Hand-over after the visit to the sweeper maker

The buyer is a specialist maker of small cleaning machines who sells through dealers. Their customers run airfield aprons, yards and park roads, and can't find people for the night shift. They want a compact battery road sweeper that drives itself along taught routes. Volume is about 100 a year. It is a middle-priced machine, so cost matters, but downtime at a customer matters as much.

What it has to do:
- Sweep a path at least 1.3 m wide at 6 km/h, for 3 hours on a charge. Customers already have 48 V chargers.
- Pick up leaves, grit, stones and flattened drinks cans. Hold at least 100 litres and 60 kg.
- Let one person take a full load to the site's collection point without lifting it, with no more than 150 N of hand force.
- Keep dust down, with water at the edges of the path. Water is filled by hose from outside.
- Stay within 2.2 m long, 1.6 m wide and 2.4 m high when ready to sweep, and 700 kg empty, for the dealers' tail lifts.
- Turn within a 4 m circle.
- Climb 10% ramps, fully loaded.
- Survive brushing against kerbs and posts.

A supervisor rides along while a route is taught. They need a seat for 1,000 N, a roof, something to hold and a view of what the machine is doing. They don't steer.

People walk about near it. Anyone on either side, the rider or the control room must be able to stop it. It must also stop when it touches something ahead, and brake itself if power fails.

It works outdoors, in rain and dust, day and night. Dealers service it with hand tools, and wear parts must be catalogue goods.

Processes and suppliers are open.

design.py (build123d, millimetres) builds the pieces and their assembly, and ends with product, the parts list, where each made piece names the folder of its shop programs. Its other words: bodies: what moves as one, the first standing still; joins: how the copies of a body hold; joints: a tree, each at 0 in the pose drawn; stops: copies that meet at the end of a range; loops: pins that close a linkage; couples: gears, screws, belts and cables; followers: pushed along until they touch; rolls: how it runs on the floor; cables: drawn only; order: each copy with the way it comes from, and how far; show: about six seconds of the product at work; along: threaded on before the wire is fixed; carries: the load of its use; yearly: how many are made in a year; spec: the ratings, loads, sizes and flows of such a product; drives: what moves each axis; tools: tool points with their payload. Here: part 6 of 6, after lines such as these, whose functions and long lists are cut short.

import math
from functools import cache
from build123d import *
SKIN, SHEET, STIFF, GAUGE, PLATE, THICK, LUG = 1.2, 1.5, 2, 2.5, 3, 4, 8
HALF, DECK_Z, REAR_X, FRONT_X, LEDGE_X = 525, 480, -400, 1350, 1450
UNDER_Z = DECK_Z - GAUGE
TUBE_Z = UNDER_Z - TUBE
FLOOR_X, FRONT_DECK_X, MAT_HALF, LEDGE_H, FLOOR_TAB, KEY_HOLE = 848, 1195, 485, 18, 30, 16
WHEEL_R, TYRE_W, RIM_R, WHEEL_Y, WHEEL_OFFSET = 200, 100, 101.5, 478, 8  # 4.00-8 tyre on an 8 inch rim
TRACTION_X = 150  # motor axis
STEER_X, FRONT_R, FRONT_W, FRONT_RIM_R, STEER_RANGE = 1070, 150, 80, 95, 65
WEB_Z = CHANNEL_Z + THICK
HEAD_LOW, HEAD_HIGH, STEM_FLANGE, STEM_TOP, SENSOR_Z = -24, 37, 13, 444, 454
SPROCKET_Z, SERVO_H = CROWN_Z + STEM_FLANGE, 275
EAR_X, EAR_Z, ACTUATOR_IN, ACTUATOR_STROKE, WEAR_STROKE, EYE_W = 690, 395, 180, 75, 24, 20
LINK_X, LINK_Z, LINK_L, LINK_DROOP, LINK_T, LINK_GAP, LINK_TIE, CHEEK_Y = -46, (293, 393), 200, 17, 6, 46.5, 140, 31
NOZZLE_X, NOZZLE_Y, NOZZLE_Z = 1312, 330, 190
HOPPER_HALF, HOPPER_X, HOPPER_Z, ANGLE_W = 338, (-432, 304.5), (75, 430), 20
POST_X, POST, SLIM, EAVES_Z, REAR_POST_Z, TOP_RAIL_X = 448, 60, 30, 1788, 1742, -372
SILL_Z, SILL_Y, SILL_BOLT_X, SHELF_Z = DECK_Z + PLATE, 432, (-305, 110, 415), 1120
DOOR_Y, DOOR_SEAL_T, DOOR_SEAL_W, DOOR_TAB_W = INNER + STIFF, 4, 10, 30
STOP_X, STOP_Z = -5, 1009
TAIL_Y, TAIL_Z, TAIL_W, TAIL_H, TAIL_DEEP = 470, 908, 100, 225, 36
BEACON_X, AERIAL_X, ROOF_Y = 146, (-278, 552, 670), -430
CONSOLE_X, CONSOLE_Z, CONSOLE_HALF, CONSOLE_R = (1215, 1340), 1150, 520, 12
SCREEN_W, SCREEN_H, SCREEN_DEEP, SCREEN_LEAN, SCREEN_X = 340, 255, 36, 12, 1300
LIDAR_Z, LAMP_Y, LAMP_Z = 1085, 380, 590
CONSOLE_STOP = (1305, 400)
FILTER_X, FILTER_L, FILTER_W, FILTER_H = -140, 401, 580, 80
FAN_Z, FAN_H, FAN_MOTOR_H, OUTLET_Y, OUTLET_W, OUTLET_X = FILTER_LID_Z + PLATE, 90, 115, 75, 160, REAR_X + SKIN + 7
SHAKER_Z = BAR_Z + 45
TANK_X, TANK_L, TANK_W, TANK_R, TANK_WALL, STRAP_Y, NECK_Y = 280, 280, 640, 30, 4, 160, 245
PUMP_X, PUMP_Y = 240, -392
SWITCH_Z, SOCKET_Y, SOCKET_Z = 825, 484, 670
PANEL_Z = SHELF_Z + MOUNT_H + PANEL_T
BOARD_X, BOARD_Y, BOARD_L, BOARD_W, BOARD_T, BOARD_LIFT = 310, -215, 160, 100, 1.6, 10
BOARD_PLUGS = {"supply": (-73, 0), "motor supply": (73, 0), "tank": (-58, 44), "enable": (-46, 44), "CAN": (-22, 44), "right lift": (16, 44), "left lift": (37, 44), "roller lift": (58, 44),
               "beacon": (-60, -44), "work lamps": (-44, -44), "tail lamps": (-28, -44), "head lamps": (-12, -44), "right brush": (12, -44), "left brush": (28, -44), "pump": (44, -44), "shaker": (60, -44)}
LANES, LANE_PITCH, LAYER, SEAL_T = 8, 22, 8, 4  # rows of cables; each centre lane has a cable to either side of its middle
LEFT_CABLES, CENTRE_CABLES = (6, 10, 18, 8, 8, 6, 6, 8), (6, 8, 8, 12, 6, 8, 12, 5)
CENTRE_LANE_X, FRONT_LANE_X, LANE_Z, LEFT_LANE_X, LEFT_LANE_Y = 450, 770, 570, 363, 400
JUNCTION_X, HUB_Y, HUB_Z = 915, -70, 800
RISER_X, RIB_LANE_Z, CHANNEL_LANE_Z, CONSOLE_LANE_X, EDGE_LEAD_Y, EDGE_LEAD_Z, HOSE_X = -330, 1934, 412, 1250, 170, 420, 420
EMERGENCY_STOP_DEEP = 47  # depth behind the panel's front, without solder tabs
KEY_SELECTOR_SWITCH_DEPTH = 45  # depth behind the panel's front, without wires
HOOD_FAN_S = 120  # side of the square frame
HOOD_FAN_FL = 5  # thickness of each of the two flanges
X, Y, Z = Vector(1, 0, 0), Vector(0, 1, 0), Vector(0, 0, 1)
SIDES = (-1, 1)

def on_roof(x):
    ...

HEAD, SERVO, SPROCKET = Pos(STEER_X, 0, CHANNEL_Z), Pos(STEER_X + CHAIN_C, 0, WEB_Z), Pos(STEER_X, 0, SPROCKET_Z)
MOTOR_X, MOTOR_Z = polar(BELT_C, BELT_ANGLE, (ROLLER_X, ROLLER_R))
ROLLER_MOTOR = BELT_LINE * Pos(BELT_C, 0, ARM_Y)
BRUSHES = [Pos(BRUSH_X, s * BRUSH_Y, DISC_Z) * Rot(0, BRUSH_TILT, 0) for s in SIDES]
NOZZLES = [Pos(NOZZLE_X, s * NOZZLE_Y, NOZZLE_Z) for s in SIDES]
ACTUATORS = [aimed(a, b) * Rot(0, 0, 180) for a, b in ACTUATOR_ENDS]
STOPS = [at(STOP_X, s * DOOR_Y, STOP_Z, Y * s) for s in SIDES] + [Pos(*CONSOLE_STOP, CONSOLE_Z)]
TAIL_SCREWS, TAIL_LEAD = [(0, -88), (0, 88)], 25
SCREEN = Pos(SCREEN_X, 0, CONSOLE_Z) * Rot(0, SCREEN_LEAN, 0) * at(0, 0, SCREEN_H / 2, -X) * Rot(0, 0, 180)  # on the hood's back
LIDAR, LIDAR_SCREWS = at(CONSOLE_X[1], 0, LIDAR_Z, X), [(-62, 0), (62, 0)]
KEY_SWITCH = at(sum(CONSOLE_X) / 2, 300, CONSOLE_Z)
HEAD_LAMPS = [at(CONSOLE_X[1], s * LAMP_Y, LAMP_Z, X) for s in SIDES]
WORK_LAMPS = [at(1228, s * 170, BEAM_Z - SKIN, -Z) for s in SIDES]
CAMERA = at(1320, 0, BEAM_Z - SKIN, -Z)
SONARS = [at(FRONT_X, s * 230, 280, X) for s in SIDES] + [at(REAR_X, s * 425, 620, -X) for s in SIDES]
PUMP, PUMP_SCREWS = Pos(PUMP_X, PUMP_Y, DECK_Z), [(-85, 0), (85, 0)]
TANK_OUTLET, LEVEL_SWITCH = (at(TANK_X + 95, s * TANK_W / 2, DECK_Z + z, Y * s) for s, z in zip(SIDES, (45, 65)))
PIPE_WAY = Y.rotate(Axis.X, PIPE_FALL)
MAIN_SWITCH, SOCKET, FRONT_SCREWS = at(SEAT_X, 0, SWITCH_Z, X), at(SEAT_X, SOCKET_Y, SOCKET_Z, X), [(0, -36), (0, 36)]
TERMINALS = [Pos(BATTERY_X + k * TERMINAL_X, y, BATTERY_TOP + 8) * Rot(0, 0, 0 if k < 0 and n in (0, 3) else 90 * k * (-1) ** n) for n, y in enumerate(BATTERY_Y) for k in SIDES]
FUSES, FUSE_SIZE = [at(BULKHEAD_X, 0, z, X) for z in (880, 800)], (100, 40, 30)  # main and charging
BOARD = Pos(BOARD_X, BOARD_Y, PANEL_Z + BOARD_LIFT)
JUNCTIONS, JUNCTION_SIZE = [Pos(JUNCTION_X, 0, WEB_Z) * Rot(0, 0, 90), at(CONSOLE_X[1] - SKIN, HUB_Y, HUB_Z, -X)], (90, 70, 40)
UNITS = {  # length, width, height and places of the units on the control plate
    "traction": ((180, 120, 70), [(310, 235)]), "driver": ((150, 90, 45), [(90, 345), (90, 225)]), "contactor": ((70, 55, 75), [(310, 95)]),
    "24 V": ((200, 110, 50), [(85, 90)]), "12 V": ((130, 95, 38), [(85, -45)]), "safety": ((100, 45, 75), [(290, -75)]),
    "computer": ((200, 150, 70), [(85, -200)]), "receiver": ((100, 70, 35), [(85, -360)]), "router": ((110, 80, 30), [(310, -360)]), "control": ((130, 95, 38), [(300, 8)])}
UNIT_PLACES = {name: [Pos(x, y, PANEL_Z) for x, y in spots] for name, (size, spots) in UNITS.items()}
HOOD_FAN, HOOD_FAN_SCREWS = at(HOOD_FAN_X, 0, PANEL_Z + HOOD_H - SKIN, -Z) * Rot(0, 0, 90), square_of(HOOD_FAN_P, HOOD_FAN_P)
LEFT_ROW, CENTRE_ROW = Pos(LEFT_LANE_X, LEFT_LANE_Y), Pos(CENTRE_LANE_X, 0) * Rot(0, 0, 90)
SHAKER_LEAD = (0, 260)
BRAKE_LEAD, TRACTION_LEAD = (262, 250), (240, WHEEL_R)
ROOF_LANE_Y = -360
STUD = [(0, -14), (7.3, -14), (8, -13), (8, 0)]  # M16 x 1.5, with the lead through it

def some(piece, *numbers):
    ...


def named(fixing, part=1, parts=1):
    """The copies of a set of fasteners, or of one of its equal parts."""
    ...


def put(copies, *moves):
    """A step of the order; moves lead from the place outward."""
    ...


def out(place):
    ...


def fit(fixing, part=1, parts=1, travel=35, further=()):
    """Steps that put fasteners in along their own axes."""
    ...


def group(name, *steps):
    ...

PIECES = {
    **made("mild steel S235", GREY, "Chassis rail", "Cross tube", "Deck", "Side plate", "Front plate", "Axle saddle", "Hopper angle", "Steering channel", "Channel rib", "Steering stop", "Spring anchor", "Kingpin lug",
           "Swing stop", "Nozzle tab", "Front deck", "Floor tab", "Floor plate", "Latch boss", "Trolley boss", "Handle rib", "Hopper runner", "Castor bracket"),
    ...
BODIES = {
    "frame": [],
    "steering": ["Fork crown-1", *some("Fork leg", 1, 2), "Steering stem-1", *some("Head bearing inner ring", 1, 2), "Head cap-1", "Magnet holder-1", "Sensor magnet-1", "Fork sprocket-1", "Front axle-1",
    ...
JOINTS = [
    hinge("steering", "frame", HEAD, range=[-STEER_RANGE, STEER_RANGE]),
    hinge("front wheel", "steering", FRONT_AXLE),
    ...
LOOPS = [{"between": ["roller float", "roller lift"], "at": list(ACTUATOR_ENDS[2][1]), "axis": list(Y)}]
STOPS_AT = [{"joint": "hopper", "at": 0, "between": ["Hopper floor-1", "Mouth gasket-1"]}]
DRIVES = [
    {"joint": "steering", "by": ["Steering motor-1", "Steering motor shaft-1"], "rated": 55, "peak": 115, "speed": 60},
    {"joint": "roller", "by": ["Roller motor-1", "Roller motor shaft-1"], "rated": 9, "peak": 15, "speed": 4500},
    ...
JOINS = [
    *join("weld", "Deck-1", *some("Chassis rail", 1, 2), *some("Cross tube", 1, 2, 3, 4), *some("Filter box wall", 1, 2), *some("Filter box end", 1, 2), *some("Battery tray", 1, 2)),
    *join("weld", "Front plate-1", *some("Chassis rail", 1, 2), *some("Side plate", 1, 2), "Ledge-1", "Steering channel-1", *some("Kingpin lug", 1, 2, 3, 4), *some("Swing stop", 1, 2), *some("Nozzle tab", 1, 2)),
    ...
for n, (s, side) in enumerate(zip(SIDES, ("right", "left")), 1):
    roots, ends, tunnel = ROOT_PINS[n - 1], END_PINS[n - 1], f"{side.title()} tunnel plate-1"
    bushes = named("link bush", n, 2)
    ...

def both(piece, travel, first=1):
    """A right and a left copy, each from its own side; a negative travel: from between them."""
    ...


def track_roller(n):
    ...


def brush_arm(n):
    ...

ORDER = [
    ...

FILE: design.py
    put("@cabinet", Z * 450), *[step for n in (1, 2) for step in fit("sill", n, 2, 140) + fit("sill nut", n, 2, 110)],
    put("Filler pipe-1", Z * 40, Y * 400), put(some("Vent mat", 1, 2), X * -1000),
    put(some("Hole plug", 1, 2), X * 900), put("Centre cable seal-4", X * 100), put(["Left cable seal-2", "Centre cable seal-2"], Z * 100),
    put("Panel grommet-1", X * -30), put("Panel grommet-2", X * -30), put(some("Tail lamp", 1, 2), X * -30), *fit("tail lamp", travel=45), put(some("Ultrasonic sensor", 3, 4), X * -90), *fit("sonar nut", 3, 4, 120), *fit("sonar nut", 4, 4, 120),
    put(["Beacon base-1", "Beacon lens-1"], out(on_roof(BEACON_X)) * 60), *[put(f"{name} antenna-1", out(on_roof(x)) * 100) for name, x in zip(("Data", "Satellite", "Radio"), AERIAL_X)], *fit("roof nut", travel=330),
    group("soffit", put("Canopy liner-1"), put([*some("Work lamp", 1, 2), "Camera-1"], Z * -130), *fit("liner nut")), put("@soffit", Z * -200), *fit("liner"),
    # axle and side brush arms
    put(["Transaxle-1", "Traction motor-1", "Traction brake-1", *some("Half shaft", 1, 2)], Z * -300), *fit("axle"),
    put(["Rear rim-1", "Rear tyre-1"], Y * -130), put(["Rear rim-2", "Rear tyre-2"], Y * 130), *fit("wheel", travel=60),
    *brush_arm(1), *brush_arm(2), *[put([f"Swing spring-{n}", f"Swing spring rod-{n}", *named("spring peg", n, 2)], Z * -380) for n in (1, 2)],
    # floor and console
    group("console", put("Console shell-1"), put(some("Console foot", 1, 2), Z * -20), put(some("Console rib", 1, 2, 3, 4), Z * 60), put("Console back-1", X * -150), put("Grab rail-1", X * -30), put("Screen hood-1", Z * 30), *fit("cover nut"),
          put("Junction box-2", X * -200), *fit("hub"), put(some("Head lamp", 1, 2), X * 40), *fit("lamp nut"), put(["Key switch-1", "Key switch lock-1"], Z * 80), put("Key switch nut-1", Z * -200, Y * -300, X * -200),
          put("Key switch contacts-1", Z * -200, Y * -300, X * -200), put(["Stop button-3", "Stop button head-3"], Z * 80),
          *[put(f"Stop button {part}-3", Z * -200, Y * -CONSOLE_STOP[1], X * -200) for part in ("nut", "contacts")],
          put("Panel grommet-3", Z * 30), put("Lidar-1", X * 30), *fit("lidar", travel=80), put("Screen-1", out(SCREEN) * 160), *fit("screen")),
    put("@console", Z * 200, X * 650), *fit("console", travel=330), put("Floor plate-1", Z * 5, Y * -1100), *fit("floor"), put("Floor mat-1", Z * 20, Y * -1050),
    group("cover", put("Console cover-1"), put("Cover cap-1", Z * 20)), put("@cover", X * -100, Y * -750), *fit("cover", travel=100),
    # controls and doors
    put(some("Rubber mount", 1, 2, 3, 4), Z * 40), *fit("mount nut", travel=80),
    group("controls", put("Control plate-1"), put(["Left cable seal-3", "Centre cable seal-3"], Z * 20), *fit("board post"), put("Actuator board-1", Z * 20), *fit("board"),
          put(["Traction controller-1", *some("Brushless driver", 1, 2), "Contactor-1", "Converter 24 V-1", "Control converter-1", "Converter 12 V-1", "Safety relay-1", "Computer-1", "Position receiver-1", "Radio router-1"], Z * 40),
          *fit("unit", travel=90)),
    put("@controls", Z * 20, X * -80, Y * -1000), *fit("panel", travel=130),
    group("cooled hood", put("Control hood-1"), put(["Hood fan frame-1", "Hood fan rotor-1"], Z * -200), *fit("hood fan"),
          *[step for n, s in enumerate(SIDES, 1) for step in fit("hood fan nut", n, 2, 15, [Y * -s * 30, Z * -200])]),
    put("@cooled hood", Z * 100, X * -80, Y * -1000), *fit("hood"),
    *[step for n, (s, name) in enumerate(zip(SIDES, ("Right", "Left")), 1) for step in (
        group(f"door {n}", put(f"{name} door-1"), put(f"{name} louvre-1", Y * s * 20), *fit("louvre", n, 2), put([f"Stop button-{n}", f"Stop button head-{n}"], Y * s * 70), put(f"Stop button nut-{n}", Y * -s * 40),
              put(f"Stop button contacts-{n}", Y * -s * 40), put([f"Door seal-{n}", f"Louvre mat-{n}"], Y * -s * 60)),
        put(f"@door {n}", Y * s * 80))],
    put("Door grommet-1", PIPE_WAY * 40), put("Tank cap-1", PIPE_WAY * 40),
    group("door 3", put("Rear door-1"), put(["Outlet seal-1", "Door seal-3"], X * 20)), put("@door 3", X * -100), *fit("door"),
    # batteries, brushes and hopper
    put(["Main fuse-1", "Charging fuse-1"], X * 100), *fit("fuse", travel=80),
    group("seat box", put("Seat front-1"), put("Right seat side-1", X * -30), put("Left seat side-1", X * -30), *fit("seat nut"), put(["Main switch-1", "Charging socket-1"], X * 70), *fit("seat front")),
    put("@seat box", Z * 60, X * 60, Y * -1100), *fit("seat", travel=560), put(some("Tie rod", 1, 2, 3, 4), Z * 520), put(some("Battery", 1, 2, 3, 4), Z * 520), put(some("Battery clamp", 1, 2), Z * 300), *fit("tie nut", travel=330),
    put(some("Cable lug", *range(1, 9)), Z * 330), *fit("terminal", travel=330), put(some("Terminal boot", *range(1, 9)), Z * 330),
    group("seat", put("Seat lid-1"), put(some("Seat rib", 1, 2), Z * -90)), put("@seat", Z * 100, Y * -1100), *fit("seat lid"),
    *[put([f"Brush disc-{n}", f"Brush bristles-{n}"], out(BRUSHES[0]) * -180) for n in (1, 2)], *fit("disc", travel=170),
    group("bin", put("Hopper floor-1"), put(some("Hopper angle", 3, 4), Z * 40), put(some("Handle rib", 1, 2), Z * 30), put(some("Castor bracket", 1, 2), X * 420), put("Hopper back-1", X * -100), *both("Hopper side", 20),
          *both("Hopper angle", 20), *both("Hopper runner", 30), *both("Trolley boss", 50), *both("Trolley boss", 50, 3), put("Hopper handle-1", X * -30),
          put(["Trolley wheel-1", "Trolley tyre-1"], Y * -40), put(["Trolley wheel-2", "Trolley tyre-2"], Y * 40), *fit("trolley", travel=60), track_roller(1), track_roller(2),
          *[put([f"Castor {part}-{n}" for part in ("stem", "fork", "wheel")], Z * -130) for n in (1, 2)], *fit("castor")),
    put("@bin", X * -800), put("Hopper latch-1", X * -120), *fit("latch", travel=130), put(["Latch plunger-1", "Latch plunger ball-1"], X * -120),
]


def run(d, *corners, finish="black rubber"):
    """A cable bent to 3.5 diameters round its corners. A corner on a moving body is (body, point)."""
    bodies, points = zip(*[(c[0], Vector(c[1])) if isinstance(c, tuple) and isinstance(c[0], str) else ("frame", Vector(c)) for c in corners])
    ways = [(b - a).normalized() for a, b in zip(points, points[1:])]
    through = [(bodies[0], points[0], ways[0])]
    for body, point, before, after in zip(bodies[1:], points[1:], ways, ways[1:]):
        reach = d * max(2, 3.5 * math.tan(math.radians(before.get_angle(after)) / 2))
        through += [(body, point - before * reach, before), (body, point + after * reach, after)]
    return {"d": d, "finish": finish, "through": [[body, list(point), list(way)] for body, point, way in through + [(bodies[-1], points[-1], ways[-1])]]}


def legs(start, *moves):
    """Corners from start; each move gives new values to some of x, y and z."""
    points = [Vector(start)]
    for move in moves:
        points.append(Vector(*(move.get(axis, old) for axis, old in zip("xyz", points[-1]))))
    return points


def to(**values):
    return values


def point(place, x=0, y=0, z=0):
    return (place * Pos(x, y, z)).position


def plug(name, x=0, y=0, copy=0):
    """A socket on top of a unit of the control plate."""
    return point(UNIT_PLACES[name][copy], x, y, UNITS[name][0][2])


def terminal(name):
    return point(BOARD, *BOARD_PLUGS[name], BOARD_T + 3)


def hop(start, end, level):
    """Up from start to a level under the hood, and over to stand above end."""
    return legs(start, to(z=PANEL_Z + 105 + 9 * level), to(x=end.X, y=end.Y))


def link(d, start, end, level):
    return run(d, *hop(start, end, level), end)


def down(start, level, row, lane, *moves, layer=0):
    """From a socket through a lane of the shelf, and on."""
    first, second, above = hop(start, point(row, (lane - (LANES - 1) / 2) * LANE_PITCH, -layer * LAYER), level)
    return [first, second, *legs(above, *moves)]


def to_batteries(start, level, lane, layer, *moves):
    """Down the bulkhead and through it; layer 1 runs ahead of and above layer -1."""
    return down(start, level, CENTRE_ROW, lane, to(z=LANE_Z + layer * LAYER), *moves, layer=layer)


def forward(start, level, lane, layer, *moves):
    """On between the batteries, to stand above the deck's front row."""
    return to_batteries(start, level, lane, layer, to(x=FRONT_LANE_X + layer * LAYER), *moves)


def to_chassis(start, level, lane, layer):
    return run(CENTRE_CABLES[lane], *forward(start, level, lane, layer, to(z=CHANNEL_LANE_Z + layer * LAYER), to(x=BOX_BACK)))


def to_console(start, level, lane, layer, *moves):
    """Along the steering channel and up, to the console's junction box unless moves lead elsewhere."""
    end = moves or (to(z=HUB_Z + layer * LAYER), to(x=HUB_FACE))
    return run(CENTRE_CABLES[lane], *forward(start, level, lane, layer, to(z=CHANNEL_LANE_Z + layer * LAYER), to(x=CONSOLE_LANE_X - layer * LAYER), *end))


def door_loop(s):
    """From a stop button inward, with slack to stand its door beside the machine."""
    return legs((STOP_X + 5, s * CONTACTS_Y, STOP_Z), to(y=s * (CONTACTS_Y - 25)), to(z=STOP_Z - 350), to(x=STOP_X + 75))


def rearward(start, level, lane, *moves):
    """Out through the notch of the hood."""
    first, second, above = hop(start, Vector(-25, ROOF_LANE_Y + 8 * (lane - (LANES - 1) / 2)), level)
    return [first, second, *legs(above, to(z=PANEL_Z + 13), *moves)]


def to_roof(start, level, lane, x):
    stud, below = (point(on_roof(x), z=z) for z in (STUD[0][1], -42))
    over_header = [to(x=POST_X - 50, z=below.Z)] if x > POST_X else []
    return run(5, *rearward(start, level, lane, to(x=RISER_X), to(z=EAVES_Z + 50), *over_header, to(x=below.X, z=below.Z)), below, stud)


def to_soffit(start, level, lane, place):
    stud = point(place, z=STUD[0][1])
    return run(5, *rearward(start, level, lane, to(x=RISER_X), to(z=EAVES_Z + 50), to(x=POST_X, z=RIB_LANE_Z), to(x=stud.X), to(y=stud.Y)), stud)


LUGS = [point(place, 36, 0, 6) for place in TERMINALS]
FUSE_IN, FUSE_OUT, CHARGE_IN, CHARGE_OUT = (point(fuse, 30 * s, 0, FUSE_SIZE[2]) for fuse in FUSES for s in (1, -1))
SWITCH_IN, SWITCH_OUT = (point(MAIN_SWITCH, s * LANE_PITCH / 2, 0, -50) for s in (1, -1))
HOOD_FAN_PLUG = plug("control", -58, 28)
BOX_TOP, BOX_BACK, HUB_FACE = WEB_Z + JUNCTION_SIZE[2], JUNCTION_X - JUNCTION_SIZE[1] / 2, CONSOLE_X[1] - SKIN - JUNCTION_SIZE[2]
CONTACTS_Y, LEAD_Y, HOSE = DOOR_Y - EMERGENCY_STOP_DEEP, TAIL_Y - TAIL_LEAD, "#c8ccc8 plastic"

# Supply
#   48 V, 75 A at full load and 150 A for seconds: four batteries in series, the 125 A fuse and the main switch feed the contactor.
#     Ahead of it, each on 7.5 A: control converter and 12 V converter. The key works their remote-on inputs, so with the key off every rail below is dead.
#     Behind it, each on its own fuse: traction controller 80 A, roller driver 30 A, fan driver 10 A, steering servo 20 A, 24 V converter 20 A.
#     Battery minus ends at the traction controller. Two single 25 mm2 leads join that to the contactor: plus from its fuse, and minus to the bar where all other returns end.
#     The charging socket has a 40 A fuse of its own and 10 mm2 leads.
#   24 V for motors, 25 A (23 A at peak), from the 24 V converter: side brushes, lifts, pump and shaker, by the actuator board, where each has a fuse or a current limit.
#   24 V for control, 6 A (3.8 A drawn), from the control converter: the board's logic, its four fused lamp outputs, safety relay and contactor coil,
#     and on a lead of its own the hood's fan, which runs while the key is on.
#   12 V, 12 A, from its converter: computer, receiver and router, and through the computer the screen, lidar, camera and CAN sensors.
# Commands, all from the computer
#   Drive CAN: traction controller, roller driver and fan driver in a chain. Board CAN: actuator board; the pump rests for 12 s in every minute.
#   Chassis CAN with 12 V, centre lane 4, by the chassis junction box: steering servo, angle sensor and front ultrasonic sensors.
# Drives and inputs; every cable but the battery leads and those two carries its own return
#   Traction motor (3 x 10 mm2), brake and encoder: traction controller, left lanes 2 and 3. Fan: driver 1, left lane 1. Roller motor: driver 2, and steering servo: contactor, centre lane 6.
#   Side brush motors (4.7 A each, 7 A peak) and their lifts (2 A each): actuator board, centre lanes 2 and 5, by the chassis junction box.
#   Roller lift, pump, tail lamps and shaker: actuator board, left lanes 7 to 4. Level switch: actuator board, centre lane 7.
#   Head lamps: actuator board, and screen and lidar: computer, centre lane 1. Key: converters, centre lane 0. All by the console junction box.
#   Antennas, beacon, camera, work lamps and rear ultrasonic sensors: through the notch of the hood.
# Stop
#   The safety relay opens on the doors' stop buttons (left lane 0), the console's (centre lane 0), the contact edge (centre lane 4), the charging socket's
#   interlock (centre lane 7), the router's remote stop or the computer's watchdog. It drops the contactor, which takes the power from every motor
#   and sets the brake, and it takes the enable from the actuator board; computer and lamps stay on.
CABLES = [
    # batteries
    *[run(12, LUGS[a], LUGS[b], finish="red rubber") for a, b in ((1, 3), (2, 4), (5, 7))],
    run(12, *legs(LUGS[6], to(x=640), to(z=FUSE_IN.Z), to(y=FUSE_IN.Y)), FUSE_IN, finish="red rubber"),
    run(12, FUSE_OUT, FUSE_OUT + X * 60, SWITCH_IN - X * 50, SWITCH_IN, finish="red rubber"),
    run(12, *to_batteries(plug("contactor", 24, -16), 2, 3, -1, to(x=700), to(z=SWITCH_Z)), SWITCH_OUT, finish="red rubber"),
    run(12, *to_batteries(plug("traction", 75, -45), 4, 3, 1, to(x=650), to(z=LUGS[0].Z + 8), to(y=LUGS[0].Y)), LUGS[0]),
    run(8, *legs(FUSE_OUT - Z * 11, to(x=FUSE_OUT.X + 35), to(z=CHARGE_OUT.Z)), CHARGE_OUT, finish="red rubber"),
    run(8, *legs(point(SOCKET, 0, 14, -40), to(x=760), to(z=CHARGE_IN.Z), to(y=CHARGE_IN.Y)), CHARGE_IN, finish="red rubber"),
    run(8, *legs(point(SOCKET, 0, -14, -40), to(x=720), to(z=760), to(y=LUGS[0].Y - 25), to(x=LUGS[0].X + 45, z=LUGS[0].Z)), LUGS[0] - Y * 5),
    run(5, *to_batteries(plug("safety", 42, 16), 0, 7, 1, to(x=740), to(z=780), to(y=SOCKET_Y), to(z=SOCKET_Z)), point(SOCKET, z=-40)),
    # control plate: power
    link(12, plug("contactor", 24, 16), plug("traction", 25, -10), 2),
    link(12, plug("contactor", 28, 0), plug("traction", 62, -35), 3),
    link(8, plug("contactor", -8, 18), plug("driver", 55, 0, 0), 3),
    link(8, plug("contactor", -24, 18), plug("driver", 55, 0, 1), 1),
    link(8, plug("contactor", -24, 6), plug("24 V", 80, 20), 1),
    link(6, plug("contactor", -24, -16), plug("12 V", 45, 30), 0),
    link(6, plug("contactor", 8, -18), plug("control", 18, 14), 0),
    link(8, plug("24 V", 80, -30), terminal("motor supply"), 2),
    link(6, plug("control", -58, -28), terminal("supply"), 0),
    link(5, plug("control", -42, -14), plug("safety", -40, 10), 0),
    run(3, *legs(point(HOOD_FAN, 0, -HOOD_FAN_S / 2, HOOD_FAN_FL / 2), to(x=195), to(z=PANEL_Z + 40), to(x=215, y=28), to(z=PANEL_Z + 70), to(x=HOOD_FAN_PLUG.X, y=HOOD_FAN_PLUG.Y)), HOOD_FAN_PLUG),  # with slack to lift the hood
    link(6, plug("12 V", 0, -30), plug("computer", 0, 50), 0),
    link(5, plug("12 V", -40, -30), plug("receiver", -10, 25), 1),
    link(5, plug("12 V", 45, -30), plug("router", -20, 25), 3),
    # control plate: key, stop circuit and commands
    link(5, plug("control", -58, 0), plug("12 V", 55, 14), 0),
    link(5, plug("safety", 10, 12), plug("contactor", -8, -18), 0),
    link(5, plug("safety", -20, -12), terminal("enable"), 0),
    link(5, plug("router", 0, 25), plug("safety", 10, -14), 3),
    link(5, plug("computer", 90, 68), plug("safety", -42, -8), 0),
    link(5, plug("computer", 30, -60), plug("receiver", 30, 20), 0),
    link(5, plug("computer", 80, -60), plug("router", -40, 20), 0),
    link(5, plug("computer", 85, -20), terminal("CAN"), 1),
    link(5, plug("computer", 50, 60), plug("traction", -70, -40), 6),
    link(5, plug("traction", -80, 27), plug("driver", 65, 26, 1), 0),
    link(5, plug("driver", 20, 26, 1), plug("driver", 20, -26, 0), 0),
    # cabinet and rear axle
    run(6, *down(plug("safety", -15, 12), 5, LEFT_ROW, 0, to(z=STOP_Z), to(x=STOP_X + 75, y=CONTACTS_Y - 25)), *door_loop(1)[::-1]),
    run(6, *[corner - X * 2 * (corner.X - STOP_X) for corner in (*door_loop(1), *legs(door_loop(1)[-1], to(z=SHELF_Z - 60), to(y=25 - CONTACTS_Y))[1:], *door_loop(-1)[::-1])]),
    run(10, *down(plug("driver", 55, 30, 0), 1, LEFT_ROW, 1, to(z=975), to(x=FILTER_X), to(y=0), to(z=FAN_Z + FAN_H + FAN_MOTOR_H))),
    run(18, *down(plug("traction", 20, 20), 4, LEFT_ROW, 2, to(z=400), to(x=TRACTION_LEAD[0], y=LEFT_LANE_Y + 50, z=300), to(z=WHEEL_R), to(y=205)), finish="orange rubber"),
    run(8, *down(plug("traction", 45, 45), 1, LEFT_ROW, 3, to(z=BRAKE_LEAD[1]), to(x=BRAKE_LEAD[0]), to(y=314), to(x=TRACTION_X + 27, z=WHEEL_R + 13))),
    run(8, *down(terminal("shaker"), 6, LEFT_ROW, 4, to(z=SHELF_Z - 45), to(y=SHAKER_LEAD[1]), to(x=FILTER_X), to(z=SHAKER_Z), to(y=70))),
    run(6, *down(terminal("tail lamps"), 6, LEFT_ROW, 5, to(z=SHELF_Z - 50), to(y=LEAD_Y), to(x=-200), to(x=-280, z=TAIL_Z - 3), to(x=REAR_X - TAIL_DEEP))),
    run(6, *legs((REAR_X - TAIL_DEEP, LEAD_Y, TAIL_Z + 3), to(x=-360), to(z=SHELF_Z - 8), to(y=-LEAD_Y), to(z=TAIL_Z), to(x=REAR_X - TAIL_DEEP))),
    run(6, *down(terminal("pump"), 5, LEFT_ROW, 6, to(z=SHELF_Z - 45), to(y=PUMP_Y), to(x=PUMP_X - 40), to(z=DECK_Z + 73))),
    run(8, *down(terminal("roller lift"), 3, LEFT_ROW, 7, to(z=EAR_Z - 38)), ("roller actuator", point(ACTUATORS[2], -38, -6, 14))),
    run(5, *down(terminal("tank"), 3, CENTRE_ROW, 7, to(z=820), to(y=TANK_W / 2 + 45), to(z=LEVEL_SWITCH.position.Z), to(x=LEVEL_SWITCH.position.X), layer=-1), point(LEVEL_SWITCH, z=14)),
    *[run(5, *rearward(plug("computer", -85, 20 * s), 2 + s, 6.5 + s / 2, to(x=-200 + 20 * s), to(y=sonar.position.Y), to(x=REAR_X + 12), to(z=760), to(x=RISER_X, z=700), to(z=sonar.position.Z)),
          point(sonar, z=STUD[0][1])) for s, sonar in zip(SIDES, SONARS[2:])],
    # roof
    to_roof(plug("router", -40, -28), 1, 0, AERIAL_X[0]),
    to_roof(terminal("beacon"), 2, 1, BEACON_X),
    to_roof(plug("receiver", -30, -12), 0, 2, AERIAL_X[1]),
    to_roof(plug("router", -40, -4), 1, 3, AERIAL_X[2]),
    to_soffit(plug("computer", -60, -55), 4, 4, CAMERA),
    to_soffit(terminal("work lamps"), 5, 5, WORK_LAMPS[0] * Pos(0, 3)),
    run(5, *legs(point(WORK_LAMPS[0], 0, -3, STUD[0][1]), to(z=RIB_LANE_Z), to(y=WORK_LAMPS[1].position.Y)), point(WORK_LAMPS[1], z=STUD[0][1])),
    # to the front
    to_console(plug("control", 58, -28), 0, 0, 1),
    to_console(plug("safety", 42, -14), 0, 0, -1),
    to_console(terminal("head lamps"), 1, 1, 1),
    to_console(plug("computer", 85, 55), 4, 1, -1),
    to_chassis(terminal("right brush"), 2, 2, 1),
    to_chassis(terminal("right lift"), 2, 2, -1),
    to_chassis(plug("computer", 85, 40), 5, 4, 1),
    to_chassis(plug("safety", 42, 2), 0, 4, -1),
    to_chassis(terminal("left brush"), 2, 5, 1),
    to_chassis(terminal("left lift"), 2, 5, -1),
    to_console(plug("contactor", 8, 6), 4, 6, 1, to(z=WEB_Z + SERVO_H + 60), to(x=SERVO.position.X, y=-28), to(z=WEB_Z + SERVO_H)),
    run(12, *forward(plug("driver", 55, -30, 1), 4, 6, -1, to(z=MOTOR_Z - 30)), ("roller lift", point(ROLLER_MOTOR, z=-215)), ("roller lift", point(ROLLER_MOTOR, z=-175))),
    # from the chassis junction box
    run(5, *legs((JUNCTION_X + 27, -25, BOX_TOP), to(z=TUBE_Z + 8), to(y=-100), to(x=SERVO.position.X + 22), to(z=WEB_Z + SERVO_H - 25), to(y=-38))),
    run(5, *legs((JUNCTION_X + 25, 0, BOX_TOP), to(z=SENSOR_Z + 11), to(x=STEER_X - 14))),
    run(5, *legs((JUNCTION_X + 27, 25, BOX_TOP), to(z=TUBE_Z + 8), to(y=150), to(x=1200), to(x=1290, y=EDGE_LEAD_Y, z=EDGE_LEAD_Z), to(x=FRONT_X + 35), to(x=LEDGE_X - 30, z=DECK_Z - LEDGE_H), to(x=LEDGE_X))),
    *[cable for s, side, sonar, brush, actuator in zip(SIDES, ("right", "left"), SONARS, BRUSHES, ACTUATORS) for cable in (
        run(5, *legs((JUNCTION_X, 15 * s, BOX_TOP), to(z=UNDER_Z - 8), to(y=sonar.position.Y), to(x=1280), to(z=sonar.position.Z)), point(sonar, z=STUD[0][1])),
        run(7, *legs((JUNCTION_X - 18, 30 * s, BOX_TOP), to(z=TUBE_Z + 18), to(y=280 * s), to(y=340 * s, z=330)), *[(f"{side} carrier", point(brush, x, 0, 150)) for x in (-90, -37)]),
        run(6, *legs((JUNCTION_X + 14, 35 * s, BOX_TOP), to(z=TUBE_Z + 18), to(y=200 * s), to(x=1190), to(x=1180, y=320 * s, z=TUBE_Z + 8)), *[(f"{side} actuator", point(actuator, -38, y * s, 29)) for y in (55, 22)]))],

    # from the console junction box
    run(5, *legs(point(JUNCTIONS[1], 30, -35, 32), to(z=LIDAR_Z), to(y=0)), point(LIDAR)),
    run(8, *legs(point(JUNCTIONS[1], 10, -35, 28), to(z=950), to(x=SCREEN_X - 18, y=0, z=1050), to(z=CONSOLE_Z + 12))),
    run(5, *legs(point(JUNCTIONS[1], -15, -35, 10), to(z=900), to(y=KEY_SWITCH.position.Y - 15)), point(KEY_SWITCH, 0, -15, -140), point(KEY_SWITCH, 0, -15, -KEY_SELECTOR_SWITCH_DEPTH)),
    run(6, *legs(point(JUNCTIONS[1], -32, -35, 22), to(z=880), to(x=CONSOLE_STOP[0] + 5, y=CONSOLE_STOP[1] - 14)), point(STOPS[2], 5, -14, -EMERGENCY_STOP_DEEP)),
    *[run(5, *legs(point(JUNCTIONS[1], 30 * s, 35, 20), to(z=735), to(x=CONSOLE_X[1] - 45, y=s * LAMP_Y), to(z=LAMP_Z)), point(lamp, z=STUD[0][1])) for s, lamp in zip(SIDES, HEAD_LAMPS)],
    # water
    run(8, *legs(point(TANK_OUTLET, z=18), to(y=PUMP_Y + 18), to(x=PUMP_X + 70)), finish=HOSE),
    run(8, *legs(point(PUMP, 70, 0, 60), to(x=HOSE_X), to(z=400), to(x=510, z=385), to(x=610, z=275), to(x=740, z=250), to(x=895), to(y=-200), to(x=NOZZLE_X), to(y=-NOZZLE_Y)), point(NOZZLES[0], z=26), finish=HOSE),
    run(8, point(NOZZLES[0], 0, 9.5, 13), point(NOZZLES[1], 0, -9.5, 13), finish=HOSE),
]

ON_RODS = {f"{name} float": 0 for name in ("right", "left", "roller")}

product = {
    "name": "Autonomous road sweeper",
    "yearly": 100,
    "pieces": PIECES, "bodies": BODIES, "joins": JOINS, "joints": JOINTS, "loops": LOOPS, "stops": STOPS_AT, "drives": DRIVES,
    "couples": [{"follows": "steering rotor", "drive": "steering", "between": ["Steering sprocket-1", "Fork sprocket-1"], "belt": "Steering chain-1"},
                {"follows": "roller rotor", "drive": "roller", "between": ["Motor pulley-1", "Roller pulley-1"], "belt": "Roller belt-1"}],
    "followers": [{"joint": "latch ball", "between": ["Latch plunger ball-1", "Latch boss-1"], "toward": 1}],
    "rolls": {"along": list(X), "wheels": [["right wheel", "Rear tyre-1"], ["left wheel", "Rear tyre-2"], ["front wheel", "Front tyre-1"]]},
    "cables": CABLES,
    "order": ORDER,
    "show": [{"move": {"right lift": LINK_DROOP, "left lift": LINK_DROOP, "roller lift": 14, "steering": 45, **ON_RODS}, "seconds": 1},
             {"move": {"steering": -30, **ON_RODS}, "seconds": 1},
             {"move": {"right lift": 0, "left lift": 0, "roller lift": 0, "steering": 0, **ON_RODS}, "seconds": 1},
             {"move": {"roll": 1000, "right brush": 1080, "left brush": 1080, "roller": -2160, "fan": 3600}, "seconds": 3, "steady": True},
             {"move": {"shaker": 1800, "latch": 180}, "seconds": 0.5},
             {"move": {"hopper": 400}, "seconds": 1}],
    "carries": [{"on": ["Hopper floor-1"], "newtons": 600}, {"on": ["Seat lid-1"], "newtons": 1000}],
    "tools": [{"on": "Hopper floor-1", "at": [-270, 0, HOPPER_Z[0]], "payload_kg": 60}],  # loose litter, which lies over the whole floor
    "spec": {"size": [1990, 1440, 2170], "grams": 515000, "volts": 48, "watts": 1200, "run_hours": 3,
             "flows": [{"of": "water", "bar": 0, "in": [TANK_X, NECK_Y, DECK_Z + TANK_L - 20], "out": list(point(TANK_OUTLET, z=16)), "bore": 4}]},  # on from the outlet by hose, pump and nozzles
}
